A supplier to robot and machine builders needs a strong position servo: a compact actuator that turns an arm joint or steering link to a commanded angle and holds it there under power. Its customers build the servo into their own products, so it must fit their existing plates, arms and receivers. They often connect link rods to a single hole, run from supplies that can't take current back, and sometimes start up with the joint in an unknown position. If control is lost, the joint must still not wind up the customer's cables.

Use is indoors, at up to 25 °C, with dust and the odd splash; no sealing class is claimed. The maker is a small gear and drive shop. Its toolmaker builds only plain two-part tools without slides, and assembly is bench work with a hand press.

| Need | Target or limit |
|---|---|
| Volume | 3,000 a year |
| Works cost | 100 € at most |
| Supply | 6 to 12 V DC; ratings at 12 V |
| Peak torque | 120 kg cm (11.8 N m) for 1 s |
| Lasting torque | 3 N m, bolted to an aluminium plate of 150 × 150 × 3 mm |
| Speed, unloaded | at least 400°/s |
| Travel | 300° for pulses of 1,000 to 2,000 µs, from 3.3 V or 5 V logic |
| Side load | peak torque taken at one outermost output hole |
| Output interface | M3 threads, four on each of the 20, 30 and 40 mm pitch circles |
| Mounting | four M4 screws on 90 × 34 mm; the body may pass through the plate between them |
| Size without leads | 115 × 55 × 105 mm, the last along the output axis |
| Mass | 500 g at most |

## Design

**What a one-second stall asks for**

A rod on the 40 mm circle turns 11.8 N m into 11.8 / 0.020 = 590 N of side load at the output's face. The lasting load of 3 N m sets the heat, and the peak sets the teeth, bearings and stop. Below, z runs along the output axis from the mounting plane, positive toward the output.

**Motor, ratio and where everything goes**

1. *Motor.* The cost limit favours a brushed motor, which needs one simple bridge. A size 380 gives 0.108 N m at 18 A and 19,000 rpm unloaded at 12 V. The power connectors carry 15 A, so the controller stops at 13 A, or 0.078 N m.

2. *Ratio.* With 66% assumed overall efficiency, the peak needs 11.8 / (0.078 × 0.66) = 229 : 1. The speed target allows up to 19,000 × 6 / 400 = 285 : 1. A worm drive at perhaps 40% efficiency would need 378 : 1 and reach only 301°/s. Spur gears fit the window.

3. *Four stages.* Three equal stages need 6.1 : 1 each, or 61 teeth against ten. At module 1 that wheel is 62 mm across, wider than the 55 mm allowed. At module 0.7 it fits, but its pinion keeps only 0.9 mm of rim round a 4 mm pin. Four stages of 10:55, 15:55, 11:39 and 10:32 give 228.8 : 1.

4. *Folding the train.* In one line, from output gear to motor can, the train would be 103 mm long and could not fit between screws 90 mm apart. The first and third gears therefore share a pin 21 mm from the output, and the second turns on an end pin. Motor and end pin would then stand 1.25 mm apart on one line. Turning them 13° to either side spreads them to 7.7 mm, so the pin's boss clears the motor's pinion.

5. *Motor beside the sensor.* Stacking both on the output axis would take 49.5 mm of gears and output, 13.5 of sensor, 40.8 of motor and 2 of wall: 105.8 mm, with no place for the board. Side by side, the depth is 93 mm.

**Teeth that grow toward the output**

6. *Loads.* Sharing the loss equally, the three compound gears carry 0.39, 1.28 and 4.1 N m at the peak. Driving tooth forces are 31, 103, 332 and 817 N, so modules rise from 0.5 through 0.7 to 1.

7. *Materials.* The first wheel is free-cutting brass, the second tempered 42CrMo4. The third wheel, the compound pinions and the output gear are case-hardened 16MnCr5: flanks in the last two stages reach about 1,650 to 1,730 MPa at the peak by Hertz, and half that at 3 N m.

8. *Compound gears.* Cut from one piece, a pinion would need room for the hob beside its wheel. Instead its teeth run on, turned down, as a spline in a separate wheel. Soft wheels press on the spline's tips. The hardened third wheel has a ground recess for the press fit and a smaller spline for torque.

**Carrying the side load and stopping the joint**

9. *Bearings.* They sit 29 mm apart, centre to centre. The side load and the 785 N gear force put up to 590 × 48.5 / 29 + 785 × 15.5 / 29 = 1,410 N on the front one. A 6800 (840 N static) would be overloaded there; a 6000 (1,960 N) holds. The rear sees 760 N, which a 6800 bears only 1.1 times. The front bearing locates the shaft; the rear floats, with 0.2 mm behind its outer ring.

10. *Stop.* A dog on the output gear meets a lug 155° each side of mid travel, 5° beyond the working range. The force is about 1,010 N on 3.2 × 3.9 mm, or 80 MPa, and 112 MPa at the motor's full 18 A; A380 yields at about 160 MPa.

11. *Sensor.* A 340° potentiometer on the output shaft knows the angle at switch-on, without an encoder's cost. A slit acetal clip takes up misalignment without lash.

**A case that also cools the motor**

12. *Metal where gears and heat are.* A gear cover and a deck of die-cast A380 hold both ends of every pin, and two dowels align them. They weigh about 107 g; in zinc they would add some 155 g and break the mass limit. At 3 N m about 40 W go in and 20 W come out. The rest leaves through the motor's face, a saddle along its can, the deck's lip and the flange.

13. *Plastic behind.* Only electrics lie behind the deck, so a moulded ABS housing is enough and saves money. Its slanted lead hole is drilled, which avoids a slide.

14. *Output disc.* It is 7075-T6, 46 mm across, with the twelve M3 threads. A 22-tooth spline takes torque and one M4 screw clamps it.

**Current, command and leads**

15. The controller allows 13 A for a second, then 3.5 A, still 3.2 N m. Above 13.5 V on the supply it shorts the motor, so braking energy heats the winding. A transistor input accepts 3.3 V pulses. At 6 V a failed bridge can feed the stalled motor 18 × 6 / 12 = 9 A, or about 6 A with the winding hot, which the slow fuse may carry until something burns. So the board needs a switch, not in the model yet, that with its own shunt and timer cuts the supply once more than 4.5 A has flowed for 1.5 s, and stays open until the power is switched off and on.

16. Power and command leads leave through a split grommet, laid round them after their plugs are fitted. Inner loops let the housing come off before unplugging. No lead crosses the joint.

**Making 3,000 a year**

- Cover and deck: die-cast with draft; each has its locating features cut in one set-up.
- Gears: turned and hobbed; the hardened ones are ground where they fit.
- Output disc: turned from bar, broached into a relief groove, tapped, polished.
- Housing and sensor clip: injection-moulded in two-part tools.
- Gasket: die-cut silicone sponge. Grommet: two like EPDM halves from a plain mould.
- Board: FR4, 1.6 mm thick.
- Bought: motor, potentiometer, bearings, pins, shims, O-rings, connectors, screws and mounting bushes.

**Assembly and service**

1. Lay the cover face down. Press in the front bearing, gear pins and dowels.
2. Place the third gear, mesh the output gear, then press its shaft home with the inner ring backed.
3. Stack the second and first gears with shims and grease. Press on the rear bearing; add the clip.
4. Fit motor and potentiometer to the deck. With the output at mid travel, slide the deck on, dowels first, and screw it down.
5. Fit the board, gasket, leads and housing.
6. Let the controller find both stops and store zero; then fit the disc at mid travel.

For service, four screws free the housing and expose the board and motor leads.

**Check against the brief**

The model that follows still lacks the cut-off switch, a higher ratio, a stronger rear bearing, a braking threshold that follows the supply, and the clutch and the larger lug named under the trade-offs; they hold up its release.

- Volume: suited to these tools and set-ups. Cost: not costed, so parts and work must be priced before release; brushed motor, potentiometer, spur gears and ABS housing serve it.
- Supply: 12 V ratings as below; running at 6 V is to be tested, and so is the cut-off with a failed bridge. Braking can lift a 6 V supply to 13.5 V, so that threshold must follow the supply.
- Peak torque: 11.8 N m calculated with a cold winding, with no margin if efficiency falls below 66%. Missed at 140 °C, where 12 V drives only 12.2 A, or 11.1 N m: the ratio must rise to 244 : 1, for 467°/s unloaded, or somewhat more, as hot magnets weaken. To be tested, with the 7 A slow fuse and the cut-off, which must both let the peak pass.
- Lasting torque: 3.0 N m calculated at 3.3 A. Estimates of 80 °C at the can and 140 °C in the winding are to be tested.
- Speed: 498°/s at the motor's free speed, so gear drag may take about 20%, or 14% at 244 : 1; to be tested.
- Travel and command: 300° within 310° between stops; pulse thresholds to be tested.
- Cables if control is lost: missed, as the stop is not safe against a full-speed blow.
- Side load: the bearings' static ratings cover it at the disc's face, 1.4 times at the front but only 1.1 at the rear; a rod 4 mm further out reaches the rear one's limit, so a stronger one, such as a 6900, must replace it. Its wider seat takes 1.5 mm off the lug's 3.2 mm contact, which the larger lug must make good. Shaft neck and disc threads are to be tested.
- Output and mounting patterns: met, four M3 on each of the 20, 30 and 40 mm circles, M4 bushes on 90 × 34 mm.
- Size: met, 100 × 46 × 93 mm of 115 × 55 × 105. Mass: met, about 0.4 kg of 0.5.
- Dust and splashes: gasket, O-rings and split grommet close the case; a splash test must prove them.

Trade-offs: the rigid stop bears a stall, but not a full-speed blow, so the cables are not safe if control is lost at speed. The first wheel must drive its pinion through a clutch that slips only above 0.078 × 5.5 = 0.43 N m, the most that 13 A can bring, and the data sheet must limit the arm's inertia to what an enlarged lug withstands; full-speed runs into the stop must prove both. The clutch's spring and friction faces, the lug's size and the inertia limit have yet to be worked out. Only 0.5 mm lies between the first and second wheels, so the clutch must fit inside the first, or the train must grow longer. There is no holding brake, so a load can sink without power; the data sheet must say so. The ABS wall is about 1.2 mm from the hot can; if it nears 80 °C in the test, it must be moulded in PC-ABS. Smaller brackets mean less lasting torque.

design.py (build123d, millimetres) builds the pieces and their assembly, and ends with product, the parts list, where each made piece names the folder of its shop programs. Its other words: bodies: what moves as one, the first standing still; joins: how the copies of a body hold; joints: a tree, each at 0 in the pose drawn; couples: gears, screws, belts and cables; cables: drawn only; order: each copy with the way it comes from, and how far; show: about six seconds of the product at work; stands: false if it is held, hung or bolted down; mounted: what a wall, door or bench holds; beside: lies by the product; yearly: how many are made in a year; spec: the ratings, loads, sizes and flows of such a product; drives: what moves each axis; tools: tool points with their payload. Part 1 of 2:

FILE: design.py
"""Giant geared robot servo: 120 kg cm, 300 degrees, 6 to 12 V.

The case is laid out on the flange's back: X across it, Y along it toward the leads, Z toward the output disc.
STANCE stands it upright.
"""
import math

from build123d import *


def polar(centre, length, angle):
    """The point at that length and angle from centre."""
    return centre[0] + length * math.cos(math.radians(angle)), centre[1] + length * math.sin(math.radians(angle))


def lean(height, angle):
    """How far a face with that draft leans over its height."""
    return height * math.tan(math.radians(angle))


UP, DOWN = (Align.CENTER, Align.CENTER, Align.MIN), (Align.CENTER, Align.CENTER, Align.MAX)
LEAD_IN = 0.3  # chamfer at the mouths of seats and holes
M2, M2_5, M3, M4 = (2, 0.4), (2.5, 0.45), (3, 0.5), (4, 0.7)  # diameter and pitch
DRILL_POINT = 140
STOCK, CAST_FILLET = 0.4, 0.6  # machining stock and inside corners of the castings

# Outline that cover, deck, gasket and housing share
CASE_W, CASE_L, CASE_CORNER, CASE_CROWN = 42, 78, 14, 60
CORNER_X = CASE_W / 2 - CASE_CORNER
CORNER_Y = CASE_L / 2 - CASE_CROWN + math.sqrt((CASE_CROWN - CASE_CORNER) ** 2 - CORNER_X ** 2)

# Output axis
OUTPUT = (0, 17)
OUTPUT_ANGLE = 7
TRAVEL = 300

# Gear train, 229 : 1: module, teeth of pinion and wheel, the pinion's profile shift (the wheel's is its negative)
STAGES = {1: (0.5, 10, 55, 0.4), 2: (0.5, 15, 55, 0.3), 3: (0.7, 11, 39, 0.35), 4: (1, 10, 32, 0.4)}
PRESSURE_ANGLE = 20
BACKLASH = 0.03  # taken off each tooth
TIP_CUT = 0.1  # modules off each pinion's addendum, so that the tips are wide enough to harden
ZIGZAG = 13  # end pin and motor lie this many degrees to either side of the centre line
CENTRES = {n: module * (pinion + wheel) / 2 for n, (module, pinion, wheel, _) in STAGES.items()}
RATIOS = {n: wheel / pinion for n, (_, pinion, wheel, _) in STAGES.items()}
CENTRE_PIN = polar(OUTPUT, CENTRES[4], -90)
END_PIN = polar(CENTRE_PIN, CENTRES[3], -90 + ZIGZAG)
MOTOR = polar(CENTRE_PIN, CENTRES[1], -90 - ZIGZAG)
CENTRE_PIN_D, CENTRE_PIN_L, END_PIN_D, END_PIN_L = 4, 32, 3, 30  # ISO 8734
PIN_TOP = 26  # both pins are pressed into the cover this far, and slide into the deck
RUNNING_PLAY, PRESS = 0.03, 0.02  # on the diameter
PIN_PLAY = 0.05  # a pinion's ground bore over its pin's nominal size; 0.04 on the m6 pin
SHIM_T, END_PLAY = 0.3, 0.15

# Compound gears: the pinion's teeth run on, turned down, as a spline that is pressed into the wheel
FIRST_Z, FIRST_L, FIRST_FACE, FIRST_SEAT = -1.8, 7.8, 3, 7.8
THIRD_Z, THIRD_L, THIRD_FACE, THIRD_SEAT = FIRST_Z + FIRST_L + END_PLAY + SHIM_T, 13.1, 4.5, 11.5
THIRD_SPLINE, THIRD_SPLINE_L = 10.5, 2  # the third wheel is hardened: a ground recess takes the press fit, and a smaller spline the torque
THIRD_TOP = THIRD_Z + THIRD_L
SECOND_Z, SECOND_FACE, SECOND_SEAT = 1.7, 4, 8.2
SECOND_L = THIRD_TOP - SECOND_Z
BOSS_Z = THIRD_TOP + SHIM_T + END_PLAY  # face of the bosses under the cover's front
SPLINE_PLAY, QUENCH_PLAY = 0.02, 0.12  # on flanks and roots; in a soft hub and in a hardened one
SOCKET_SINK = 120  # the wheels' holes are countersunk at this angle
MOTOR_PINION_Z, MOTOR_PINION_L, MOTOR_PINION_BORE = -2.2, 3.5, 2.25  # pressed on the knurled shaft

# Output bearings. A stall on the disc's outer holes puts up to 1400 N on the front one and 760 N on the rear one
BEARING_BORE = 10
FRONT_BEARING_D, FRONT_BEARING_W, FRONT_BEARING_Z = 26, 8, BOSS_Z  # 6000, static rating 1960 N
REAR_BEARING_D, REAR_BEARING_W, REAR_BEARING_Z = 19, 5, -7.5  # 6800, static rating 840 N
FRONT_SEAT, REAR_SEAT = FRONT_BEARING_D - 0.01, REAR_BEARING_D + 0.01  # M7 holds the front bearing; the rear one floats in H7
REAR_FLOAT = 0.2  # room behind its outer ring, so that closing the case can't jam the bearings
REAR_SEAT_FLOOR = REAR_BEARING_Z - REAR_FLOAT

# Output gear and shaft
REAR_SHOULDER, HUB_Z = REAR_BEARING_Z + REAR_BEARING_W, FRONT_BEARING_Z + FRONT_BEARING_W
OUTPUT_GEAR_Z, OUTPUT_FACE, COLLAR_D, COLLAR_FILLET = 6.5, 8, 12, 1
OUTPUT_GEAR_TOP = OUTPUT_GEAR_Z + OUTPUT_FACE
SPLINE_MODULE, SPLINE_TEETH, SPLINE_Z, SHAFT_END, SHAFT_CHAMFER = 0.4, 22, 33.2, 39.2, 0.5
RELIEF_D, RELIEF_W = 9.6, 0.9  # run-out for the grinding wheel
NECK_D, NECK_Z = 7.6, HUB_Z + 0.2  # run-out for the hob
REAR_RELIEF, FRONT_RELIEF = REAR_SHOULDER - RELIEF_W, FRONT_BEARING_Z
SHAFT_THREAD_L, SHAFT_HOLE_L = 10, 12.5

# End stop: a dog, cut from the solid behind the output gear, meets a lug on the deck flank to flank
STOP_ANGLE = TRAVEL / 2 + 5  # to each side of mid travel
DOG_Z, DOG_REACH, DOG_ANGLE, DOG_BLEND, DOG_FILLET = 2, 13.8, 9, 5.2, 0.5  # the angle is half the dog's
LUG_TOP, LUG_REACH, LUG_ANGLE, LUG_STOCK, LUG_DRAFT = 5.9, 18, 180 - STOP_ANGLE - DOG_ANGLE, 4, 2  # the flanks' stock in degrees
LUG_CORE_D, LUG_CORE_R, LUG_CORE_Z = 3, 14.5, -0.5  # the lug's foot is cored from behind

# Sensor coupling: a slit clip that floats one way in the output shaft's pocket, and the other way on the potentiometer's shaft.
# The pocket goes one way round and is milled with the dog, which clocks the sensor to the stop
COUPLING_W, COUPLING_L, COUPLING_ROUND, COUPLING_CORNER, COUPLING_SLIT, COUPLING_MOUTH = 6.2, 5.6, 3, 1.6, 1, 5
COUPLING_FLOAT, COUPLING_PINCH = 0.2, 0.04  # to each side; the clip is drawn this far into the flats that it presses on
POCKET_MOUTH, POCKET_DEPTH = 7.4, 5  # the clip stands out of it, so that the potentiometer's bush keeps it in
POCKET_FLOOR = REAR_BEARING_Z + POCKET_DEPTH

# Gear cover
FLANGE_W, FLANGE_L, FLANGE_T, FLANGE_CORNER, FLANGE_EDGE = 43, 100, 3, 4.5, 0.8
FLANGE_BREAK = 0.3  # chamfer round the faced back
MOUNT_PITCH, MOUNT_HOLE = (34, 90), 6.5
CASE_SCREW_PITCH, CASE_SCREW_HOLE, CASE_SCREW_SINK, CASE_SCREW_RECESS = (37.4, 75), 2.8, 5.2, 0.4
CASE_SCREWS = [(x * CASE_SCREW_PITCH[0] / 2, y * CASE_SCREW_PITCH[1] / 2) for y in (1, -1) for x in (-1, 1)]
COVER_H, COVER_INSET, COVER_DRAFT, COVER_CHAMFER, COVER_SOFT, COVER_ROOT = 29, 0.3, 1, 1.4, 0.6, 0.5
COVER_SLANT_Y, COVER_SLANT, COVER_SLANT_EDGE = -26.5, 42, 2
GUSSET_T, GUSSET_H, GUSSET_FOOT, GUSSET_BLEND, GUSSET_EDGE = 2, 15, 49, 4.5, 0.6
COVER_WALL, ROOM_INSET, ROOM_DRAFT, ROOM_CORNER = 2, 2.1, 2, 1.6
NOSE_D, NOSE_TOP, SEAL_BORE, SEAL_MOUTH = 22, 32, 16, 16.8  # boss behind the disc
COVER_BOSSES = [(OUTPUT, FRONT_BEARING_D + 3.6), (CENTRE_PIN, 8), (END_PIN, 6.4)]  # centre and diameter
CEILING_RIB, CEILING_RIB_Z = 2.4, BOSS_Z + 2
PIN_HOLE_TOP = PIN_TOP + 0.7
REBATE_INSET, REBATE_PLAY, RIM_Z = 0.9, 0.1, 1.2  # the deck's lip beds in it all round, flush with the flange's back

# Gear deck
DECK_INSET, DECK_BACK, DECK_FLOOR, DECK_RIM, DECK_DRAFT = 2.75, -6, -2.5, 1.8, 2
LIP_INSET, FACED_INSET = REBATE_INSET + REBATE_PLAY, DECK_INSET + DECK_RIM + 0.3
DECK_SCREWS = [(side * x, y) for x, y in ((16.1, -9.7), (13.2, 31.3)) for side in (-1, 1)]
DECK_SCREW_BOSS, DECK_SCREW_HOLE, DECK_SCREW_L, DECK_THREAD_L, DECK_HOLE_L = 4, 2.2, 12, 6, 8
DOWELS, DOWEL_BOSS, DOWEL_D, DOWEL_L = [(side * 15.7, 4.3) for side in (-1, 1)], 5, 2.5, 16
DOWEL_TOP = RIM_Z + 6  # pressed into the cover; they stand far enough out to enter the deck before bearing and pins do
DOWEL_HOLE, DOWEL_SLOT = DOWEL_D + RUNNING_PLAY, 3  # in the deck the first has a reamed hole, the second a slot
WALL_BOSSES = [(centre, DECK_SCREW_BOSS) for centre in DECK_SCREWS] + [(centre, DOWEL_BOSS) for centre in DOWELS]
CUP_D, CUP_BACK, CUP_WALL, NUT_ROOM = 22, -13.5, 2, 16
CRESCENT_D, CRESCENT_TOP, WHEEL_ROOM = 28, 1, 30.5  # carries the lug round the bearing, under the dog and clear of the first wheel
DECK_BOSSES = [(CENTRE_PIN, CENTRE_PIN_D, 7.5, FIRST_Z - SHIM_T), (END_PIN, END_PIN_D, 5.6, SECOND_Z - SHIM_T)]  # centre, pin, diameter, face
POSTS, POST_D, POST_THREAD_L, POST_HOLE_L = [(-13.2, 25.5), (13.5, -1.7)], 5, 6, 8
SADDLE_R, SADDLE_T, SADDLE_ANGLE, SADDLE_BACK = 14, 3.6, 55, -30  # lies along the motor's can and takes its heat; the angle is half its arc

# Gasket and rear housing
GASKET_T, GASKET_GAP, GASKET_W = 2, 1.3, 3  # sponge, squeezed by 35%, which the ears hold without creeping
GASKET_Z = -GASKET_GAP - 0.1  # drawn unsqueezed, so it reaches into housing and flange
HOUSING_BACK, HOUSING_DRAFT, HOUSING_EDGE = -49.5, 0.5, 1.2
HOUSING_WALL, HOUSING_FILLET = 2, 0.7
GUIDE_D, GUIDE_H, GUIDE_ANGLES = 2, 0.5, (5, 85)  # two ribs in each corner centre the housing on the deck
HOUSING_SLANT_Y, HOUSING_SLANT = 17.5, 45
BAND_OUT, BAND_BACK, EAR_D, EAR_BLEND, EAR_ROOT, EAR_PILOT = 0.3, -5.6, 5.2, 3.5, 0.65, 2
GROMMET_Y, GROMMET_HOLE = 24.5, 12  # the leads' plugs pass through it
COVER_SLANT_PLANE = Plane((0, COVER_SLANT_Y, COVER_H), (1, 0, 0), (0, *polar((0, 0), 1, 90 + COVER_SLANT)))
GROMMET_PLANE = Plane((0, GROMMET_Y, HOUSING_BACK + lean(GROMMET_Y - HOUSING_SLANT_Y, HOUSING_SLANT)), (1, 0, 0), (0, *polar((0, 0), 1, HOUSING_SLANT - 90)))

# Output disc
DISC_D, DISC_T, DISC_FACE, DISC_CHAMFER = 46, 4, 43.5, 0.5
DISC_RADII, DISC_ROWS, DISC_THREAD, DISC_THREAD_SINK = (10, 15, 20), 4, M3, 3.2
DISC_BACK = DISC_FACE - DISC_T
CENTRE_HOLE, CENTRE_SINK = 4.5, 8.6
HUB_D = SEAL_BORE - 0.2
HUB_NOSE_D, HUB_NOSE_L = 12.6, 0.6  # bears on the inner ring only
HUB_MOUTH_D, HUB_MOUTH_L = 10, 3
DISC_PILOT, PILOT_FLOOR = 7.9, 40.7  # bore before broaching
CHIP_ROOM_D, CHIP_ROOM_W = 10.6, 2  # the broach runs out into this groove, and its chips break off there
SEAL_Z, SEAL_GROOVE_D, SEAL_GROOVE_W, SEAL_D, SEAL_CORD = 30.3, 13.5, 2, 13, 1.5
NECK_SEAL_D = 7.5  # between the shaft's neck and the hub, it shuts the way past the centre screw

# Motor, size 380, ordered with a closed can, a 12 V winding, a short knurled shaft and short terminals
MOTOR_D, MOTOR_L, MOTOR_CAP, MOTOR_BOSS_D, MOTOR_BOSS_H = 27.7, 37.8, 5.5, 10, 2
MOTOR_SHAFT_D, MOTOR_SHAFT_L, MOTOR_SCREW_R, MOTOR_THREAD_L = 2.3, 7, 8, 3
MOTOR_TAB_R, MOTOR_TAB_L, MOTOR_BORE = 9, 3, MOTOR_BOSS_D + RUNNING_PLAY
MOTOR_SCREWS = [polar(MOTOR, MOTOR_SCREW_R, angle) for angle in (90, -90)]
MOTOR_SCREW_HOLE, MOTOR_SCREW_SINK = 2.7, 5
VOLTS, MOTOR_RPM, MOTOR_STALL, MOTOR_STALL_AMPS, EFFICIENCY = 12, 19000, 0.108, 18, 0.66  # stall torque in N m; efficiency of leads, bridge and gears together
PEAK_AMPS, RUNNING_AMPS, FUSE_AMPS = 13, 3.3, 7  # the controller's limit; with the rated load; the fuse has about half the peak

# Potentiometer
POT_D, POT_DEPTH, POT_BUSH, POT_BUSH_L, POT_PITCH = 13, 6, 7, 5, 0.75
POT_HOLE = POT_BUSH + RUNNING_PLAY  # in line with the bearing's seat
POT_SHAFT, POT_FLAT, POT_SHAFT_L, POT_NUT, POT_NUT_T = 4, 3.5, 10, 10, 2
POT_TAB_R, POT_TAB_D, POT_TAB_HOLE = 5.6, 1.5, 1.6
POT_LUG_PITCH, POT_LUG_REACH, POT_LUG_Z, POT_OHMS = 2.5, 10, -4, 5000

# Control board, in its own frame: origin on the output axis, parts toward the housing's back
BOARD_Z, BOARD_T, BOARD_W, BOARD_LOW, BOARD_HIGH, BOARD_CORNER, BOARD_HOLE = -22, 1.6, 34, -22, 14, 3, 2.7
BOARD_SCREWS = [(-x, y - OUTPUT[1]) for x, y in POSTS]
POWER_SOCKET, MOTOR_SOCKET, SIGNAL_SOCKET, SENSOR_SOCKET = (10.4, -18.2, 180), (-2.7, -11, 90), (-13.1, 7, 270), (0, 9.5, 0)  # x, y, angle
XT_PITCH, XT_L, XT_W, XT_H, XT_WALL, XT_POCKET, XT_GRIP, XT_CUP, XT_HOLE = 5, 10.2, 5.2, 8.5, 0.6, 6, 4, 3, 1.8  # XT30
PH_PITCH, PH_L, PH_W, PH_H, PH_WALL, PH_MATED, PH_HOLE = 2, 7.9, 4.5, 6, 0.5, 8, 0.75  # JST PH
SH_PITCH, SH_L, SH_W, SH_H, SH_MOUTH, SH_GRIP = 1, 5, 4.3, 2.9, 2.6, 2  # JST SH
THERMISTOR, NTC_PITCH, NTC_HOLE, NTC_LEG, NTC_BEAD, NTC_REACH, NTC_H = (0.2, -19.5, 0), 2.54, 0.7, 0.4, 2.4, 2.7, 5  # its bead lies on the motor's can

# Leads
POWER_WIRE, SIGNAL_WIRE, TINNED_END, TWIST_TIE = 2.2, 1.5, 1, 1.3
MOTOR_WIRE, SENSOR_WIRE = 1.8, 0.8
PLUG_L, PLUG_W, PLUG_T, PLUG_COLLAR, PLUG_PITCH = 14, 7.8, 2.6, 4.5, 2.54  # JR servo plug

# Grommet: two like halves, laid round the finished leads. As moulded; housing and tie squeeze them onto the cores
GROMMET_WAIST, GROMMET_LIP_D, GROMMET_NOSE_D, GROMMET_LIP, GROMMET_EDGE = GROMMET_HOLE + 0.3, 13.6, 11, 2, 0.5
GROMMET_FLANGE_D, GROMMET_FLANGE_T, GROMMET_SPIGOT_D, GROMMET_SPIGOT_L = 15, 1.5, 12, 3
GROMMET_SHOULDER = -HOUSING_WALL - GROMMET_FLANGE_T
GROMMET_END = GROMMET_SHOULDER - GROMMET_SPIGOT_L
POWER_GROOVE, POWER_WAY, RIBBON_GROOVE = 2, 3.9, 1.4  # the ribbon lies between the power cores
TIE_BORE, TIE_W, TIE_T = GROMMET_SPIGOT_D - 0.4, 2.5, 1  # drawn tight on the spigot, as strain relief

# Mounting hardware
BOLT_D, BOLT_L, BOLT_HEAD = 4, 20, 7
BUSH_D, BUSH_T, BUSH_BORE = 10.5, 2, 4.2
BUSH_NECK, BUSH_NECK_L = 6, 2.5  # enters the flange's hole, which is drafted and painted


# ---------------------------------------------------------------- shared sketches and features

def case_outline(inset=0):
    """Straight sides, crowned ends and large corners, set in by inset."""
    with BuildSketch() as outline:
        Rectangle(CASE_W - 2 * inset, 2 * CASE_L)
        for end in (1, -1):
            with Locations((0, end * (CASE_L / 2 - CASE_CROWN))):
                Circle(CASE_CROWN - inset, mode=Mode.INTERSECT)
        fillet(outline.vertices(), CASE_CORNER - inset)
    return outline.sketch


def tip_d(module, teeth, shift):
    return module * (teeth + 2 + 2 * shift)


def root_d(module, teeth, shift):
    return module * (teeth - 2.5 + 2 * shift)


def pinion_of(stage):
    module, teeth, _, shift = STAGES[stage]
    return module, teeth, shift


def wheel_of(stage):
    module, _, teeth, shift = STAGES[stage]
    return module, teeth, -shift


def pinion_tip(stage):
    module, teeth, shift = pinion_of(stage)
    return tip_d(module, teeth, shift - TIP_CUT)


SPLINE = (SPLINE_MODULE, SPLINE_TEETH, 0)


def toothed(module, teeth, shift, thinner=BACKLASH, tip=None, root=None):
    """Involute teeth, the first on +X; tip and root are diameters."""
    alpha = math.radians(PRESSURE_ANGLE)
    base = module * teeth / 2 * math.cos(alpha)
    outer, inner = (tip or tip_d(module, teeth, shift)) / 2, (root or root_d(module, teeth, shift)) / 2
    at_pitch = (math.pi / 2 + 2 * shift * math.tan(alpha) - thinner / module) / teeth
    start = max(base, inner)

    def half(radius):
        roll = math.acos(min(base / radius, 1))
        return math.degrees(at_pitch + math.tan(alpha) - alpha - math.tan(roll) + roll)

    def spot(radius, middle, side):
        return polar((0, 0), radius, middle + side * half(radius))

    edges, step = [], 360 / teeth
    for middle in (k * step for k in range(teeth)):
        for side in (-1, 1):
            edges.append(Edge.make_three_point_arc(*(spot(r, middle, side) for r in (start, (start + outer) / 2, outer))))
            if start > inner:
                edges.append(Edge.make_line(spot(inner, middle, side), spot(start, middle, side)))
        edges.append(Edge.make_three_point_arc(*(spot(outer, middle, side) for side in (-1, 0, 1))))
        edges.append(Edge.make_three_point_arc(spot(inner, middle, 1), polar((0, 0), inner, middle + step / 2), spot(inner, middle + step, -1)))
    face = Face(Wire.combine(edges)[0])
    return face if face.normal_at().Z > 0 else -face


def turned(*outline):
    """A solid of revolution about Z through points (diameter, z)."""
    with BuildPart() as solid:
        with BuildSketch(Plane.XZ):
            corners = [(d / 2, z) for d, z in outline]
            area = sum(a[0] * b[1] - b[0] * a[1] for a, b in zip(corners, corners[1:] + corners[:1]))
            Polygon(*(corners if area > 0 else corners[::-1]), align=None)
        revolve(axis=Axis.Z)
    return solid.part


def bored(d, mouth, floor, chamfer_by=LEAD_IN):
    """A hole from z = mouth to z = floor with a chamfered mouth."""
    way = math.copysign(1, floor - mouth)
    return turned((0, mouth), (d + 2 * chamfer_by, mouth), (d, mouth + way * chamfer_by), (d, floor), (0, floor))


def drilled(d, mouth, depth):
    """A blind hole with the drill's point; a negative depth goes down."""
    point = math.copysign(lean(d / 2, 90 - DRILL_POINT / 2), depth)
    return turned((0, mouth), (d, mouth), (d, mouth + depth), (0, mouth + depth + point))


def tapped(d, pitch, mouth, thread, depth):
    """A blind tapped hole: the thread at its major diameter, then the tap drill."""
    return turned((0, mouth), (d, mouth), (d, mouth + thread), (0, mouth + thread)) + drilled(d - pitch, mouth, depth)


def drafted(d, tip, root, angle):
    """A round boss or core pin, d across at z = tip, that thickens toward z = root."""
    return turned((0, tip), (d, tip), (d + 2 * lean(abs(root - tip), angle), root), (0, root))


def tapered(sketch, root, tip, angle):
    """The sketch at z = root, extruded up or down to z = tip with that draft."""
    with BuildPart() as prism:
        with BuildSketch(Plane.XY.offset(root)):
            add(sketch)
        extrude(amount=tip - root)
        draft(prism.faces().filter_by(Plane.XY, reverse=True), Plane((0, 0, root), z_dir=(0, 0, tip - root)), angle)
    return prism.part


def wall_boss(centre, d):
    """A boss that a web as wide as itself ties to the nearest wall."""
    x, y = centre
    angle = math.degrees(math.atan2(y - max(-CORNER_Y, min(y, CORNER_Y)), x - math.copysign(CORNER_X, x)))
    with BuildSketch() as boss:
        with Locations(polar(centre, d / 2, angle)):
            SlotCenterToCenter(d, d, rotation=angle)
    return boss.sketch


def level_face(builder, z):
    """The largest face that lies flat at that height."""
    return builder.faces().filter_by(Plane.XY).filter_by_position(Axis.Z, z - 0.01, z + 0.01).sort_by(SortBy.AREA)[-1]


def corners_of(face):
    """The vertices at which the outline has a kink."""
    edges = face.outer_wire().order_edges()
    kinks = [b.position_at(0) for a, b in zip(edges, edges[1:] + edges[:1]) if a.tangent_at(1).get_angle(b.tangent_at(0)) > 1]
    return [vertex for vertex in face.vertices() if any((kink - vertex.center()).length < 0.01 for kink in kinks)]


def sector(centre, radius, toward, half):
    """A sector of a circle that reaches half degrees to each side of the direction toward."""
    with BuildSketch() as plan:
        with BuildLine():
            rim = CenterArc(centre, radius, toward - half, 2 * half)
            Polyline(rim @ 1, centre, rim @ 0)
        make_face()
    return plan.sketch


# ---------------------------------------------------------------- case

def cover_skin():
    """The outside of the cover's casting."""
    with BuildPart() as dome:
        with BuildSketch(Plane.XY.offset(FLANGE_T)):
            add(case_outline(COVER_INSET))
        extrude(amount=COVER_H - FLANGE_T, taper=COVER_DRAFT)
        chamfer(dome.faces().sort_by(Axis.Z)[-1].edges(), COVER_CHAMFER)
        split(bisect_by=COVER_SLANT_PLANE, keep=Keep.BOTTOM)
        fillet(dome.faces().filter_by(COVER_SLANT_PLANE).edges(), COVER_SLANT_EDGE)
        chamfer_edges = dome.edges().filter_by(Plane.XY).filter_by_position(Axis.Z, COVER_H - 2 * COVER_CHAMFER, COVER_H + 1)
        fillet(chamfer_edges.filter_by_position(Axis.Y, -CORNER_Y / 2, CASE_L), COVER_SOFT)
        with BuildSketch(Plane.XY.offset(FLANGE_T)):
            add(case_outline(COVER_INSET - COVER_ROOT - 0.05))
        extrude(amount=-FLANGE_T / 2)
        fillet(dome.faces().filter_by(Plane.XY).sort_by(Axis.Z)[1].inner_wires()[0].edges(), COVER_ROOT)

    wall = CASE_L / 2 - COVER_INSET
    with BuildPart() as gusset:
        with BuildSketch(Plane.XY.offset(FLANGE_T)) as plan:
            with Locations((0, wall - 2)):
                Rectangle(GUSSET_T + 2 * GUSSET_BLEND + 1, 1.6, align=UP[1:])
                Rectangle(GUSSET_T, FLANGE_L / 2 - wall + 2, align=UP[1:])
            fillet(plan.vertices().filter_by(lambda v: abs(abs(v.X) - GUSSET_T / 2) < 0.01 and v.Y < wall), GUSSET_BLEND)
        extrude(amount=GUSSET_H + 3, taper=COVER_DRAFT)
        slope = Plane((0, GUSSET_FOOT, FLANGE_T), (1, 0, 0), (0, GUSSET_H, GUSSET_FOOT - wall))
        split(bisect_by=slope, keep=Keep.BOTTOM)
        fillet(gusset.faces().filter_by(slope).edges().filter_by(lambda edge: 0.5 < abs(edge.center().X) and edge.center().Y > wall - 0.5), GUSSET_EDGE)

    with BuildPart() as foot:  # blends the gusset into the flange
        extrude(plan.sketch, COVER_ROOT + 0.05, taper=COVER_DRAFT)
        with BuildSketch(Plane.XY.offset(FLANGE_T)):
            with Locations((0, wall)):
                Rectangle(FLANGE_W / 2, FLANGE_L / 3)
        extrude(amount=-0.1)
        fillet(level_face(foot, FLANGE_T).inner_wires()[0].edges(), COVER_ROOT)
        split(bisect_by=slope.offset(-GUSSET_EDGE - 0.05), keep=Keep.BOTTOM)

    with BuildPart() as skin:
        with BuildSketch(Plane.XY.offset(-STOCK)):
            RectangleRounded(FLANGE_W, FLANGE_L, FLANGE_CORNER)
        extrude(amount=FLANGE_T + STOCK, taper=COVER_DRAFT)
        fillet(skin.faces().sort_by(Axis.Z)[-1].edges(), FLANGE_EDGE)
        add(dome.part)
        add(gusset.part)
        add(foot.part)
        with Locations(OUTPUT):
            add(drafted(NOSE_D, NOSE_TOP, COVER_H, 5))
        chamfer(skin.faces().sort_by(Axis.Z)[-1].edges(), COVER_ROOT)
        fillet(level_face(skin, COVER_H).inner_wires()[0].edges(), CAST_FILLET)
        with Locations((*OUTPUT, NOSE_TOP)):  # lead-in for the seal
            Cone(SEAL_MOUTH / 2 - lean(1.5, 30), SEAL_MOUTH / 2, 1.5, align=DOWN, mode=Mode.SUBTRACT)
        with GridLocations(*MOUNT_PITCH, 2, 2):
            add(drafted(MOUNT_HOLE - 0.2, -STOCK, FLANGE_T, 2), mode=Mode.SUBTRACT)
        with Locations(*CASE_SCREWS):
            rim = FLANGE_T - CASE_SCREW_RECESS
            add(turned((0, -STOCK), (CASE_SCREW_HOLE - 0.2, -STOCK), (CASE_SCREW_HOLE, rim - (CASE_SCREW_SINK - CASE_SCREW_HOLE) / 2),
                       (CASE_SCREW_SINK, rim), (CASE_SCREW_SINK + 0.1, FLANGE_T), (0, FLANGE_T)), mode=Mode.SUBTRACT)
    return skin.part


def cover_room():
    """The gear chamber as cast, with the rebate and the cored hole for bearing and seal."""
    ceiling, boss_z = COVER_H - COVER_WALL, BOSS_Z - STOCK
    with BuildSketch() as mouth:
        add(case_outline(ROOM_INSET))
        for centre, d in WALL_BOSSES:
            add(wall_boss(centre, d), mode=Mode.SUBTRACT)
        fillet(corners_of(mouth.face()), ROOM_CORNER)
    with BuildSketch() as ribs:  # from boss to boss
        for ends in ((CENTRE_PIN, END_PIN), *((OUTPUT, centre) for centre in (CENTRE_PIN, *DOWELS, *DECK_SCREWS[2:]))):
            SlotCenterPoint((Vector(ends[0]) + Vector(ends[1])) / 2, ends[1], CEILING_RIB)
    with BuildPart() as room:
        add(tapered(mouth.sketch, -STOCK, ceiling, ROOM_DRAFT))
        add(tapered(case_outline(REBATE_INSET + STOCK), -STOCK, RIM_Z - STOCK, 5))
        for centre, d in COVER_BOSSES:
            with Locations(centre):
                add(drafted(d, boss_z, ceiling + 1, ROOM_DRAFT), mode=Mode.SUBTRACT)
        add(tapered(ribs.sketch, ceiling, CEILING_RIB_Z, 5), mode=Mode.SUBTRACT)
        split(bisect_by=COVER_SLANT_PLANE.offset(-COVER_WALL), keep=Keep.BOTTOM)
        fillet(room.faces().filter_by(Plane.XY).group_by(Axis.Z)[-1].edges(), CAST_FILLET)
        seat, bore, shoulder = FRONT_BEARING_D - 2 * STOCK, SEAL_BORE - 2 * STOCK, HUB_Z - STOCK
        with Locations(OUTPUT):
            add(turned((0, boss_z), (seat + 0.3, boss_z), (seat - 0.3, shoulder), (bore + 0.2, shoulder), (bore - 0.2, NOSE_TOP), (0, NOSE_TOP)))
        fillet(level_face(room, shoulder).outer_wire().edges(), CAST_FILLET)
    return room.part


def make_gear_cover():
    with BuildPart() as cover:
        add(cover_skin())
        add(cover_room(), mode=Mode.SUBTRACT)
        split(bisect_by=Plane.XY, keep=Keep.TOP)  # the faced back
        chamfer(level_face(cover, 0).outer_wire().edges(), FLANGE_BREAK)
        extrude(case_outline(REBATE_INSET), RIM_Z, mode=Mode.SUBTRACT)
        for centre, d in COVER_BOSSES:
            with Locations((*centre, BOSS_Z)):
                Cylinder(d / 2 + 0.2, 1, align=DOWN, mode=Mode.SUBTRACT)
        with Locations(OUTPUT):
            add(bored(FRONT_SEAT, BOSS_Z, HUB_Z), mode=Mode.SUBTRACT)
            Cylinder(SEAL_BORE / 2, NOSE_TOP, align=UP, mode=Mode.SUBTRACT)
        for centre, d in ((CENTRE_PIN, CENTRE_PIN_D), (END_PIN, END_PIN_D)):
            with Locations(centre):
                add(bored(d - PRESS, BOSS_Z, PIN_HOLE_TOP), mode=Mode.SUBTRACT)
        with Locations(*DOWELS):
            add(bored(DOWEL_D - PRESS, RIM_Z, DOWEL_TOP + 1), mode=Mode.SUBTRACT)
        with Locations(*DECK_SCREWS):
            add(tapped(*M2, RIM_Z, DECK_THREAD_L, DECK_HOLE_L), mode=Mode.SUBTRACT)
    return cover.part


def saddle_plan():
    with BuildSketch() as plan:
        add(sector(MOTOR, SADDLE_R + SADDLE_T, 0, SADDLE_ANGLE))
        with Locations(MOTOR):
            Circle(SADDLE_R, mode=Mode.SUBTRACT)
        fillet(plan.vertices(), 1.4)
    return plan.sketch


def deck_skin():
    """The middle plate from behind: its lip, the sensor's cup, two posts for the board and the motor's saddle."""
    with BuildPart() as skin:
        add(tapered(case_outline(LIP_INSET - STOCK), 0, RIM_Z + STOCK, 5))
        add(tapered(case_outline(DECK_INSET), 0, DECK_BACK, DECK_DRAFT))
        with Locations(OUTPUT):
            add(drafted(CUP_D, CUP_BACK, DECK_BACK, DECK_DRAFT))
        with Locations(*POSTS):
            add(drafted(POST_D, BOARD_Z, DECK_BACK, 1.5))
        add(tapered(saddle_plan(), DECK_BACK, SADDLE_BACK, DECK_DRAFT))
        fillet([edge for z in (0, DECK_BACK) for root in level_face(skin, z).inner_wires() for edge in root.edges()], CAST_FILLET)
    return skin.part


def lug_plan():
    """The stop's lug as cast; it runs from the bearing's seat into the rim."""
    with BuildSketch() as plan:
        add(sector(OUTPUT, LUG_REACH, 90, LUG_ANGLE + LUG_STOCK))
        fillet(plan.vertices(), 0.8)
    return plan.sketch


def lug_core():
    with BuildPart() as pin:
        with Locations(polar(OUTPUT, LUG_CORE_R, 90)):
            add(drafted(LUG_CORE_D, LUG_CORE_Z, DECK_BACK, 3))
        fillet(pin.faces().sort_by(Axis.Z)[-1].edges(), 2 * CAST_FILLET)
    return pin.part


def crescent_plan():
    """The collar under the lug, before the bearing's seat is cored."""
    with BuildSketch() as plan:
        with Locations(OUTPUT):
            Circle(CRESCENT_D / 2)
        with Locations(CENTRE_PIN):
            Circle(WHEEL_ROOM / 2, mode=Mode.SUBTRACT)
        fillet(corners_of(plan.face()), 1)
    return plan.sketch


def deck_casting():
    """The middle plate as cast, with a lip, a rim, pads, two bosses and the stop's lug in front."""
    with BuildPart() as recess:
        add(tapered(case_outline(DECK_INSET + DECK_RIM), RIM_Z + STOCK, DECK_FLOOR, 5))
        fillet(recess.faces().sort_by(Axis.Z)[0].edges(), CAST_FILLET)
        for centre, d in WALL_BOSSES:
            add(tapered(wall_boss(centre, d + 0.4), DECK_FLOOR, RIM_Z + STOCK + 0.1, 5), mode=Mode.SUBTRACT)

    with BuildPart() as deck:
        add(deck_skin())
        add(recess.part, mode=Mode.SUBTRACT)
        add(tapered(crescent_plan(), DECK_FLOOR, CRESCENT_TOP, LUG_DRAFT))
        fillet(level_face(deck, DECK_FLOOR).inner_wires()[0].edges(), CAST_FILLET)
        add(tapered(lug_plan(), DECK_FLOOR, LUG_TOP, LUG_DRAFT))
        add(lug_core(), mode=Mode.SUBTRACT)
        for centre, _, boss, top in DECK_BOSSES:
            with Locations(centre):
                add(drafted(boss, top + STOCK, DECK_FLOOR, 3))
        seat, shoulder, floor, cored = REAR_BEARING_D - 2 * STOCK, REAR_SEAT_FLOOR + STOCK, CUP_BACK + CUP_WALL, POT_BUSH - 2 * STOCK
        with Locations(OUTPUT):
            add(drafted(REAR_SEAT + 2 * LEAD_IN, DECK_FLOOR, LUG_TOP, LUG_DRAFT), mode=Mode.SUBTRACT)
            add(turned((0, DECK_FLOOR), (REAR_SEAT + 2 * LEAD_IN, DECK_FLOOR), (seat + 0.2, DECK_FLOOR - 2 * LEAD_IN), (seat - 0.2, shoulder),
                       (NUT_ROOM + 0.4, shoulder), (NUT_ROOM, floor), (cored + 0.2, floor), (cored, CUP_BACK), (0, CUP_BACK)), mode=Mode.SUBTRACT)
        fillet(level_face(deck, floor).outer_wire().edges(), CAST_FILLET)
        with Locations(MOTOR):
            add(drafted(MOTOR_BORE - 2 * STOCK - 0.2, DECK_BACK, DECK_FLOOR, 3), mode=Mode.SUBTRACT)
    return deck.part


def dowel_slot():
    """It points at the other dowel."""
    with BuildSketch() as slot:
        with Locations(DOWELS[1]):
            SlotOverall(DOWEL_SLOT, DOWEL_HOLE)
    return slot.sketch


def make_gear_deck():
    with BuildPart() as deck:
        add(deck_casting())
        with BuildSketch():  # the lip's edge is milled
            add(case_outline())
            add(case_outline(LIP_INSET), mode=Mode.SUBTRACT)
        extrude(amount=LUG_TOP, mode=Mode.SUBTRACT)
        with BuildSketch(Plane.XY.offset(RIM_Z)):  # so are rim, pads and the lug's flanks
            add(case_outline())
            add(sector(OUTPUT, LUG_REACH, 90, LUG_ANGLE) & case_outline(FACED_INSET), mode=Mode.SUBTRACT)
            with Locations(END_PIN):
                Circle(END_PIN_D + 0.5, mode=Mode.SUBTRACT)
        extrude(amount=LUG_TOP, mode=Mode.SUBTRACT)
        for centre, d, boss, top in DECK_BOSSES:
            with Locations((*centre, top)):
                Cylinder(boss / 2 + 1, 1, align=UP, mode=Mode.SUBTRACT)
            with Locations(centre):
                add(bored(d + RUNNING_PLAY, top, DECK_BACK), mode=Mode.SUBTRACT)
        with Locations(OUTPUT):
            add(bored(REAR_SEAT, DECK_FLOOR, REAR_SEAT_FLOOR), mode=Mode.SUBTRACT)
        for centre, d in ((OUTPUT, POT_HOLE), (polar(OUTPUT, POT_TAB_R, 0), POT_TAB_HOLE)):
            with Locations((*centre, CUP_BACK)):
                Cylinder(d / 2, CUP_WALL, align=UP, mode=Mode.SUBTRACT)
        with Locations((*MOTOR, DECK_BACK)):
            Cylinder(MOTOR_BORE / 2, SECOND_Z - DECK_BACK, align=UP, mode=Mode.SUBTRACT)
        with Locations(*MOTOR_SCREWS):
            add(bored(MOTOR_SCREW_HOLE, DECK_FLOOR, DECK_BACK, (MOTOR_SCREW_SINK - MOTOR_SCREW_HOLE) / 2), mode=Mode.SUBTRACT)
        with Locations(*DOWELS):
            add(bored(DOWEL_HOLE, RIM_Z, DECK_BACK, 2 * LEAD_IN), mode=Mode.SUBTRACT)
        with BuildSketch(Plane.XY.offset(RIM_Z)):
            add(dowel_slot())
        extrude(amount=DECK_BACK - RIM_Z, mode=Mode.SUBTRACT)
        with Locations(*DECK_SCREWS):
            Hole(DECK_SCREW_HOLE / 2, -DECK_BACK)
        with Locations(*POSTS):
            add(tapped(*M2_5, BOARD_Z, POST_THREAD_L, POST_HOLE_L), mode=Mode.SUBTRACT)
    return deck.part


def make_gasket():
    with BuildPart() as gasket:
        with BuildSketch():
            add(case_outline(-BAND_OUT))
            add(case_outline(GASKET_W - BAND_OUT), mode=Mode.SUBTRACT)
        extrude(amount=GASKET_T)
    return gasket.part


def housing_shell(inset, edge):
    """The housing's cup from its mouth back, outside (inset 0) or inside."""
    with BuildPart() as cup:
        add(tapered(case_outline(inset), -GASKET_GAP, HOUSING_BACK + inset, HOUSING_DRAFT))
        split(bisect_by=GROMMET_PLANE.offset(-inset), keep=Keep.BOTTOM)
        back = cup.faces().sort_by(Axis.Z)[0].edges() + cup.faces().filter_by(GROMMET_PLANE).edges()
        fillet(back, edge)
    return cup.part


def housing_skin():
    """The housing's outside: cup, band and four ears, whose tops bear on the flange and limit the gasket's squeeze."""
    with BuildSketch() as band:
        add(case_outline(-BAND_OUT))
        for ear in CASE_SCREWS:
            inward = math.degrees(math.atan2(-math.copysign(1, ear[1]), -math.copysign(1, ear[0])))
            with Locations(polar(ear, EAR_D / 2, inward)):
                SlotCenterToCenter(EAR_D, EAR_D, rotation=inward)
        fillet([v for v in band.vertices() if any(EAR_D / 2 + 0.5 < math.dist((v.X, v.Y), ear) < EAR_D for ear in CASE_SCREWS)], EAR_BLEND)
    with BuildPart() as skin:
        add(housing_shell(0, HOUSING_EDGE))
        add(tapered(case_outline(-2 * EAR_D), -GASKET_GAP, BAND_BACK, 1))  # a wide collar, blended in and then trimmed to band and ears
        with Locations(*CASE_SCREWS):
            add(drafted(EAR_D - 0.2, 0, -GASKET_GAP, 2))
        fillet([edge for z in (BAND_BACK, -GASKET_GAP) for root in level_face(skin, z).inner_wires() for edge in root.edges()], EAR_ROOT)
        add(tapered(band.sketch, -GASKET_GAP, HOUSING_BACK, HOUSING_DRAFT) + tapered(band.sketch, -GASKET_GAP, 0, 1), mode=Mode.INTERSECT)
    return skin.part


def housing_room():
    """The housing's inside, with its guide ribs and a lead-in for the deck."""
    with BuildPart() as room:
        add(housing_shell(HOUSING_WALL, HOUSING_FILLET))
        for angle in GUIDE_ANGLES:
            x, y = polar((CORNER_X, CORNER_Y), CASE_CORNER - HOUSING_WALL - GUIDE_H + GUIDE_D / 2, angle)
            with GridLocations(2 * x, 2 * y, 2, 2):
                add(drafted(GUIDE_D, -GASKET_GAP, HOUSING_BACK, HOUSING_DRAFT), mode=Mode.SUBTRACT)
        add(tapered(case_outline(HOUSING_WALL - LEAD_IN), -GASKET_GAP, -GASKET_GAP - 1.5, 30))
    return room.part


def ear_pilot():
    return turned((0, 0), (EAR_PILOT + 0.5, 0), (EAR_PILOT + 0.05, -0.4), (EAR_PILOT - 0.05, BAND_BACK), (0, BAND_BACK))


def make_rear_housing():
    with BuildPart() as housing:
        add(housing_skin())
        add(housing_room(), mode=Mode.SUBTRACT)
        with Locations(*CASE_SCREWS):
            add(ear_pilot(), mode=Mode.SUBTRACT)
        with Locations(GROMMET_PLANE.location):
            Hole(GROMMET_HOLE / 2, HOUSING_WALL + 1)
    return housing.part


def grommet_skin():
    """Conical lip, waist, flange and the tie's spigot; the housing's outside lies on z = 0."""
    with BuildPart() as skin:
        add(turned((0, GROMMET_LIP), (GROMMET_NOSE_D, GROMMET_LIP), (GROMMET_LIP_D, GROMMET_EDGE), (GROMMET_LIP_D, 0), (GROMMET_WAIST, 0),
                   (GROMMET_WAIST, -HOUSING_WALL), (GROMMET_FLANGE_D, -HOUSING_WALL), (GROMMET_FLANGE_D, GROMMET_SHOULDER),
                   (GROMMET_SPIGOT_D, GROMMET_SHOULDER), (GROMMET_SPIGOT_D, GROMMET_END), (0, GROMMET_END)))
        ends = skin.faces().sort_by(Axis.Z)
        fillet(ends[0].edges() + ends[-1].edges(), GROMMET_EDGE)
    return skin.part


def make_grommet():
    """One half, on the +X side of the cores."""
    with BuildPart() as grommet:
        add(grommet_skin())
        with BuildSketch(Plane.XY.offset(GROMMET_END)):
            SlotCenterToCenter(2 * SIGNAL_WIRE, RIBBON_GROOVE, rotation=90)
            with GridLocations(0, 2 * POWER_WAY, 1, 2):
                Circle(POWER_GROOVE / 2)
        extrude(amount=GROMMET_LIP - GROMMET_END, mode=Mode.SUBTRACT)
        split(bisect_by=Plane.YZ, keep=Keep.TOP)
    return grommet.part


# ---------------------------------------------------------------- gear train

def third_spline():
    """The third pinion's end as (diameter, z); it runs on a little past the floor of the wheel's recess."""
    return [(THIRD_SPLINE - 2 * LEAD_IN, 0), (THIRD_SPLINE, LEAD_IN), (THIRD_SPLINE, THIRD_SPLINE_L + 0.2)]


def pinion_outline(stage, length, face, seat, spline=()):
    """A pinion's blank from the end that takes the wheel, as (diameter, z)."""
    tip, start = pinion_tip(stage), spline[-1][1] if spline else 0
    return [*spline, (seat + PRESS - 2 * LEAD_IN, start), (seat + PRESS, start + LEAD_IN), (seat + PRESS, face),
            (tip, face), (tip, length - LEAD_IN), (tip - 2 * LEAD_IN, length)]


def compound_pinion(stage, length, face, seat, bore, spline=()):
    """Teeth from end to end, turned down over the wheel's face; that end stands on z = 0."""
    mouth = bore + 2 * LEAD_IN
    with BuildPart() as pinion:
        add(turned((mouth, 0), *pinion_outline(stage, length, face, seat, spline), (mouth, length), (bore, length - LEAD_IN), (bore, LEAD_IN)))
        with BuildSketch():
            add(toothed(*pinion_of(stage), tip=tip_d(*pinion_of(stage)) + 0.05))
        extrude(amount=length, mode=Mode.INTERSECT)
    return pinion.part


def wheel_socket(stage, tip, play=SPLINE_PLAY):
    """The broached hole that takes the next stage's pinion, with play on flanks and roots."""
    return toothed(*pinion_of(stage + 1), thinner=BACKLASH - play, tip=tip, root=wheel_pilot(stage, play))


def wheel_pilot(stage, play=SPLINE_PLAY):
    """The drill that goes before the broach."""
    return round(root_d(*pinion_of(stage + 1)) + 0.1 + play, 1)


def third_socket():
    return wheel_socket(3, THIRD_SPLINE + 2 * QUENCH_PLAY, QUENCH_PLAY)


def compound_wheel(stage, face, seat):
    """A soft wheel, tight on the tips of its spline."""
    with BuildPart() as wheel:
        with BuildSketch():
            add(toothed(*wheel_of(stage)))
            add(wheel_socket(stage, seat), mode=Mode.SUBTRACT)
        extrude(amount=face)
        with Locations((0, 0, face)):  # lead-in for the pinion
            CounterSinkHole(wheel_pilot(stage) / 2 - 0.1, seat / 2 + LEAD_IN, counter_sink_angle=SOCKET_SINK)
    return wheel.part


def make_motor_pinion():
    with BuildPart() as pinion:
        with BuildSketch():
            add(toothed(*pinion_of(1), tip=pinion_tip(1)))
        extrude(amount=MOTOR_PINION_L)
        add(bored(MOTOR_PINION_BORE, 0, MOTOR_PINION_L), mode=Mode.SUBTRACT)
    return pinion.part


def make_first_wheel():
    return compound_wheel(1, FIRST_FACE, FIRST_SEAT)


def make_first_pinion():
    return compound_pinion(2, FIRST_L, FIRST_FACE, FIRST_SEAT, CENTRE_PIN_D + PIN_PLAY)


def make_second_wheel():
    return compound_wheel(2, SECOND_FACE, SECOND_SEAT)


def make_second_pinion():
    return compound_pinion(3, SECOND_L, SECOND_FACE, SECOND_SEAT, END_PIN_D + PIN_PLAY)


def make_third_wheel():
    with BuildPart() as wheel:
        with BuildSketch():
            add(toothed(*wheel_of(3)))
            add(third_socket(), mode=Mode.SUBTRACT)
        extrude(amount=THIRD_FACE)
        add(bored(THIRD_SEAT, THIRD_FACE, THIRD_SPLINE_L), mode=Mode.SUBTRACT)
    return wheel.part


def make_third_pinion():
    return compound_pinion(4, THIRD_L, THIRD_FACE, THIRD_SEAT, CENTRE_PIN_D + PIN_PLAY, third_spline())

def shaft_outlines(stock=0):
    """The output shaft from each end, up to the dog and to the gear, as (diameter, z); stock is left on the journals."""
    journal, spline = BEARING_BORE + stock, tip_d(*SPLINE)
    rear = [(journal - 2 * LEAD_IN, REAR_BEARING_Z), (journal, REAR_BEARING_Z + LEAD_IN), (journal, REAR_SHOULDER),
            (COLLAR_D, REAR_SHOULDER), (COLLAR_D, DOG_Z)]
    front = [(spline - 2 * SHAFT_CHAMFER, SHAFT_END), (spline, SHAFT_END - SHAFT_CHAMFER), (spline, HUB_Z), (journal, HUB_Z - LEAD_IN),
             (journal, FRONT_BEARING_Z), (COLLAR_D, FRONT_BEARING_Z), (COLLAR_D, OUTPUT_GEAR_TOP)]
    return rear, front


def dog_plan():
    """The collar and its dog, which points away from the lug at mid travel."""
    with BuildSketch() as plan:
        Circle(COLLAR_D / 2)
        add(sector((0, 0), DOG_REACH, -90, DOG_ANGLE))
        fillet(ShapeList(corners_of(plan.face())).group_by(Axis.Y)[-1], DOG_BLEND)
        fillet(corners_of(plan.face()), DOG_FILLET)
    return plan.sketch


def coupling_section(width, length):
    """Two flats between a round end and a square one, which lies toward +Y."""
    with BuildSketch() as section:
        Rectangle(width, length)
        fillet(section.vertices().group_by(Axis.Y)[0], COUPLING_ROUND)
        fillet(section.vertices().group_by(Axis.Y)[-1], COUPLING_CORNER)
    return section.sketch


def coupling_pocket():
    return coupling_section(COUPLING_W, COUPLING_W + 2 * COUPLING_FLOAT)


def make_output_gear():
    rear, front = shaft_outlines()
    with BuildPart() as gear:
        add(turned((0, REAR_BEARING_Z), *rear, *front[::-1], (0, SHAFT_END)))
        with Locations((0, 0, REAR_RELIEF), (0, 0, FRONT_RELIEF)):
            add(make_ring(RELIEF_D, COLLAR_D, RELIEF_W), mode=Mode.SUBTRACT)
        with Locations((0, 0, NECK_Z)):
            add(make_ring(NECK_D, COLLAR_D, SPLINE_Z - NECK_Z), mode=Mode.SUBTRACT)
        with BuildSketch(Plane.XY.offset(SPLINE_Z)):  # the spline's gaps
            Circle(COLLAR_D / 2)
            add(toothed(*SPLINE, tip=tip_d(*SPLINE) + 0.05), mode=Mode.SUBTRACT)
        extrude(amount=SHAFT_END - SPLINE_Z, mode=Mode.SUBTRACT)
        with BuildSketch(Plane.XY.offset(OUTPUT_GEAR_Z)):
            add(toothed(*wheel_of(4)))
        extrude(amount=OUTPUT_FACE)
        with BuildSketch(Plane.XY.offset(DOG_Z)):
            add(dog_plan())
        extrude(amount=OUTPUT_GEAR_Z - DOG_Z)
        fillet(level_face(gear, OUTPUT_GEAR_Z).inner_wires()[0].edges(), DOG_FILLET)
        fillet(level_face(gear, OUTPUT_GEAR_TOP).inner_wires()[0].edges(), COLLAR_FILLET)
        add(tapped(*M4, SHAFT_END, -SHAFT_THREAD_L, -SHAFT_HOLE_L), mode=Mode.SUBTRACT)
        with BuildSketch(Plane.XY.offset(REAR_BEARING_Z)):
            add(coupling_pocket())
        extrude(amount=POCKET_DEPTH, mode=Mode.SUBTRACT)
        with Locations((0, 0, REAR_BEARING_Z)):  # lead-in for the coupling
            Cone(POCKET_MOUTH / 2, 0, POCKET_MOUTH / 2, align=UP, mode=Mode.SUBTRACT)
    return gear.part


def coupling_skin():
    with BuildPart() as skin:
        extrude(coupling_section(COUPLING_W + 2 * COUPLING_PINCH, COUPLING_W), COUPLING_L)
        chamfer(skin.faces().sort_by(Axis.Z)[-1].edges(), LEAD_IN)
    return skin.part


def make_sensor_coupling():
    with BuildPart() as coupling:
        add(coupling_skin())
        with BuildSketch():  # the jaws beside the slit press on the shaft's flat
            SlotCenterToCenter(2 * COUPLING_FLOAT, POT_SHAFT)
            with Locations((0, POT_FLAT - POT_SHAFT / 2 - COUPLING_PINCH)):
                Rectangle(COUPLING_W, COUPLING_W, align=UP[1:], mode=Mode.SUBTRACT)
            Rectangle(COUPLING_SLIT, COUPLING_W, align=UP[1:])
        extrude(amount=COUPLING_L, mode=Mode.SUBTRACT)
        Cone(COUPLING_MOUTH / 2, 0, COUPLING_MOUTH / 2, align=UP, mode=Mode.SUBTRACT)  # lead-in for the shaft
    return coupling.part


def disc_socket():
    return toothed(*SPLINE, thinner=BACKLASH - SPLINE_PLAY, tip=tip_d(*SPLINE) + 0.05, root=DISC_PILOT)


def hub_outlines():
    """The disc's hub from its end, outside and inside, as (diameter, z)."""
    nose, mouth = HUB_Z + HUB_NOSE_L, HUB_Z + HUB_MOUTH_L
    outside = [(HUB_NOSE_D - LEAD_IN, HUB_Z), (HUB_NOSE_D, HUB_Z + LEAD_IN / 2), (HUB_NOSE_D, nose), (HUB_D - 2 * LEAD_IN, nose), (HUB_D, nose + LEAD_IN),
               (HUB_D, DISC_BACK), (DISC_D - 2 * LEAD_IN, DISC_BACK), (DISC_D, DISC_BACK + LEAD_IN)]
    inside = [(HUB_MOUTH_D + 2 * LEAD_IN, HUB_Z), (HUB_MOUTH_D, HUB_Z + LEAD_IN), (HUB_MOUTH_D, mouth - 1), (DISC_PILOT, mouth)]
    return outside, inside


def make_output_disc():
    outside, inside = hub_outlines()
    with BuildPart() as disc:
        add(turned(*outside, (DISC_D, DISC_FACE), (0, DISC_FACE), (0, PILOT_FLOOR), (DISC_PILOT, PILOT_FLOOR), *inside[::-1]))
        chamfer(disc.faces().sort_by(Axis.Z)[-1].edges(), DISC_CHAMFER)
        with Locations((0, 0, SEAL_Z - SEAL_GROOVE_W / 2)):
            add(make_ring(SEAL_GROOVE_D, SEAL_BORE, SEAL_GROOVE_W), mode=Mode.SUBTRACT)
        with Locations((0, 0, PILOT_FLOOR)):
            Cylinder(CHIP_ROOM_D / 2, CHIP_ROOM_W, align=DOWN, mode=Mode.SUBTRACT)
        with BuildSketch(Plane.XY.offset(HUB_Z)):
            add(disc_socket())
        extrude(amount=PILOT_FLOOR - CHIP_ROOM_W - HUB_Z, mode=Mode.SUBTRACT)
        with Locations((0, 0, DISC_FACE)):
            CounterSinkHole(CENTRE_HOLE / 2, CENTRE_SINK / 2, DISC_T, counter_sink_angle=90)
            for radius in DISC_RADII:
                with PolarLocations(radius, DISC_ROWS):
                    CounterSinkHole(DISC_THREAD[0] / 2, DISC_THREAD_SINK / 2, DISC_T, counter_sink_angle=90)
    return disc.part


# ---------------------------------------------------------------- electrics

def socket_pins(socket, pitch, count):
    x, y, angle = socket
    return [polar((x, y), (k - (count - 1) / 2) * pitch, angle) for k in range(count)]


def make_control_board():
    with BuildPart() as board:
        with BuildSketch():
            with Locations((0, (BOARD_LOW + BOARD_HIGH) / 2)):
                RectangleRounded(BOARD_W, BOARD_HIGH - BOARD_LOW, BOARD_CORNER)
            with Locations(*BOARD_SCREWS):
                Circle(BOARD_HOLE / 2, mode=Mode.SUBTRACT)
            with Locations(*socket_pins(POWER_SOCKET, XT_PITCH, 2), *socket_pins(MOTOR_SOCKET, XT_PITCH, 2)):
                Circle(XT_HOLE / 2, mode=Mode.SUBTRACT)
            with Locations(*socket_pins(SIGNAL_SOCKET, PH_PITCH, 3)):
                Circle(PH_HOLE / 2, mode=Mode.SUBTRACT)
            with Locations(*socket_pins(THERMISTOR, NTC_PITCH, 2)):
                Circle(NTC_HOLE / 2, mode=Mode.SUBTRACT)
        extrude(amount=BOARD_T)
    return board.part


def xt_outline(inset):
    """The XT30's keyed section: chamfered at the minus pole."""
    with BuildSketch() as outline:
        Rectangle(XT_L - 2 * inset, XT_W - 2 * inset)
        chamfer(outline.vertices().group_by(Axis.X)[0], 1.4 - 0.6 * inset)
    return outline.sketch


def xt_half(male, body):
    """From the back of the body, on z = 0: the male half has the shroud, the female the tongue."""
    with BuildPart() as half:
        extrude(xt_outline(0), body)
        with BuildSketch(Plane.XY.offset(body)):
            add(xt_outline(0 if male else XT_WALL - PRESS))
            if male:
                add(xt_outline(XT_WALL), mode=Mode.SUBTRACT)
        extrude(amount=XT_POCKET)
    return half.part


def make_xt_socket(male):
    with BuildPart() as socket:
        add(xt_half(male, XT_H - XT_POCKET))
        with GridLocations(XT_PITCH, 0, 2, 1):
            Cylinder(XT_HOLE / 2 - 0.1, 3, align=DOWN)
    return socket.part


def make_xt_plug(male):
    with BuildPart() as plug:
        add(mirror(xt_half(male, XT_GRIP), Plane.XY.offset(XT_GRIP / 2), mode=Mode.PRIVATE))
        with Locations((0, 0, XT_GRIP)):
            with GridLocations(XT_PITCH, 0, 2, 1):
                Cylinder(1.3, XT_CUP, align=UP)  # solder cups
    return plug.part


def ph_outline(inset):
    """The PH's section, with the key on its long side."""
    with BuildSketch() as outline:
        with Locations((0, -0.5)):
            Rectangle(PH_L - 2 * inset, PH_W - 2 * inset)
        if inset:
            with Locations((0, PH_W / 2 - 0.5 - inset)):
                Rectangle(2.5, 2 * inset)
    return outline.sketch


def make_ph_socket():
    with BuildPart() as socket:
        extrude(ph_outline(0), PH_H)
        with BuildSketch(Plane.XY.offset(PH_H)):
            add(ph_outline(PH_WALL))
        extrude(amount=1.5 - PH_H, mode=Mode.SUBTRACT)
        with GridLocations(PH_PITCH, 0, 3, 1):
            Box(0.5, 0.5, 3.2, align=DOWN)
    return socket.part


def make_ph_plug():
    with BuildPart() as plug:
        extrude(ph_outline(0), PH_MATED - PH_H)
        extrude(ph_outline(PH_WALL - PRESS), 1.5 - PH_H)
    return plug.part


def make_sh_socket():
    with BuildPart() as socket:
        with Locations((0, SH_MOUTH - SH_W / 2)):
            Box(SH_L, SH_W, SH_H, align=UP)
        with Locations((0, SH_MOUTH - 1.5, SH_H / 2 + 0.1)):  # the mouth lies off centre, as a key
            Box(SH_L - 1, 3, SH_H - 1, mode=Mode.SUBTRACT)
    return socket.part


def make_sh_plug():
    with BuildPart() as plug:
        with Locations((0, SH_GRIP / 2, SH_H / 2 + 0.1)):
            Box(SH_L, SH_GRIP, SH_H - 0.4)
        with Locations((0, -1.5, SH_H / 2 + 0.1)):
            Box(SH_L - 1 + 2 * PRESS, 3, SH_H - 1 + 2 * PRESS)
    return plug.part


def make_command_plug():
    """The lead enters at the origin; the sockets face +X."""
    with BuildPart() as plug:
        for length, grow in ((PLUG_L, 0), (PLUG_COLLAR, 0.3)):
            with BuildSketch(Plane.YZ) as section:
                Rectangle(PLUG_W + grow, PLUG_T + grow)
                chamfer(section.vertices().group_by(Axis.Y)[0], 0.7)
            extrude(amount=length)
        chamfer(plug.faces().sort_by(Axis.X)[-1].edges(), 0.3)
        with BuildSketch(Plane.YZ.offset(PLUG_L)):
            with GridLocations(PLUG_PITCH, 0, 3, 1):
                Rectangle(1, 1)
        extrude(amount=-6, mode=Mode.SUBTRACT)
    return plug.part


def make_motor():
    with BuildPart() as motor:
        Cylinder(MOTOR_D / 2, MOTOR_L - MOTOR_CAP, align=DOWN)
        fillet(motor.faces().sort_by(Axis.Z)[-1].edges(), 0.9)
        Cylinder(MOTOR_D / 2 - 0.5, MOTOR_L, align=DOWN)  # end cap
        Cylinder(MOTOR_BOSS_D / 2, MOTOR_BOSS_H, align=UP)
        Cylinder(MOTOR_SHAFT_D / 2 + 0.02, 6, mode=Mode.SUBTRACT)
        with Locations((0, 0, -MOTOR_L)):
            Cylinder(MOTOR_BOSS_D / 2, 2.5, align=DOWN)  # rear bearing
            with PolarLocations(MOTOR_TAB_R, 2):
                Box(0.4, 2.8, MOTOR_TAB_L, align=DOWN)  # terminals
        with PolarLocations(MOTOR_SCREW_R, 2, 90):
            Cylinder(2.5 / 2, MOTOR_THREAD_L, align=DOWN, mode=Mode.SUBTRACT)
    return motor.part


def make_motor_shaft():
    with BuildPart() as shaft:
        add(turned((0, -2.9), (MOTOR_SHAFT_D, -2.9), (MOTOR_SHAFT_D, MOTOR_SHAFT_L - 0.2), (MOTOR_SHAFT_D - 0.4, MOTOR_SHAFT_L), (0, MOTOR_SHAFT_L)))
    return shaft.part
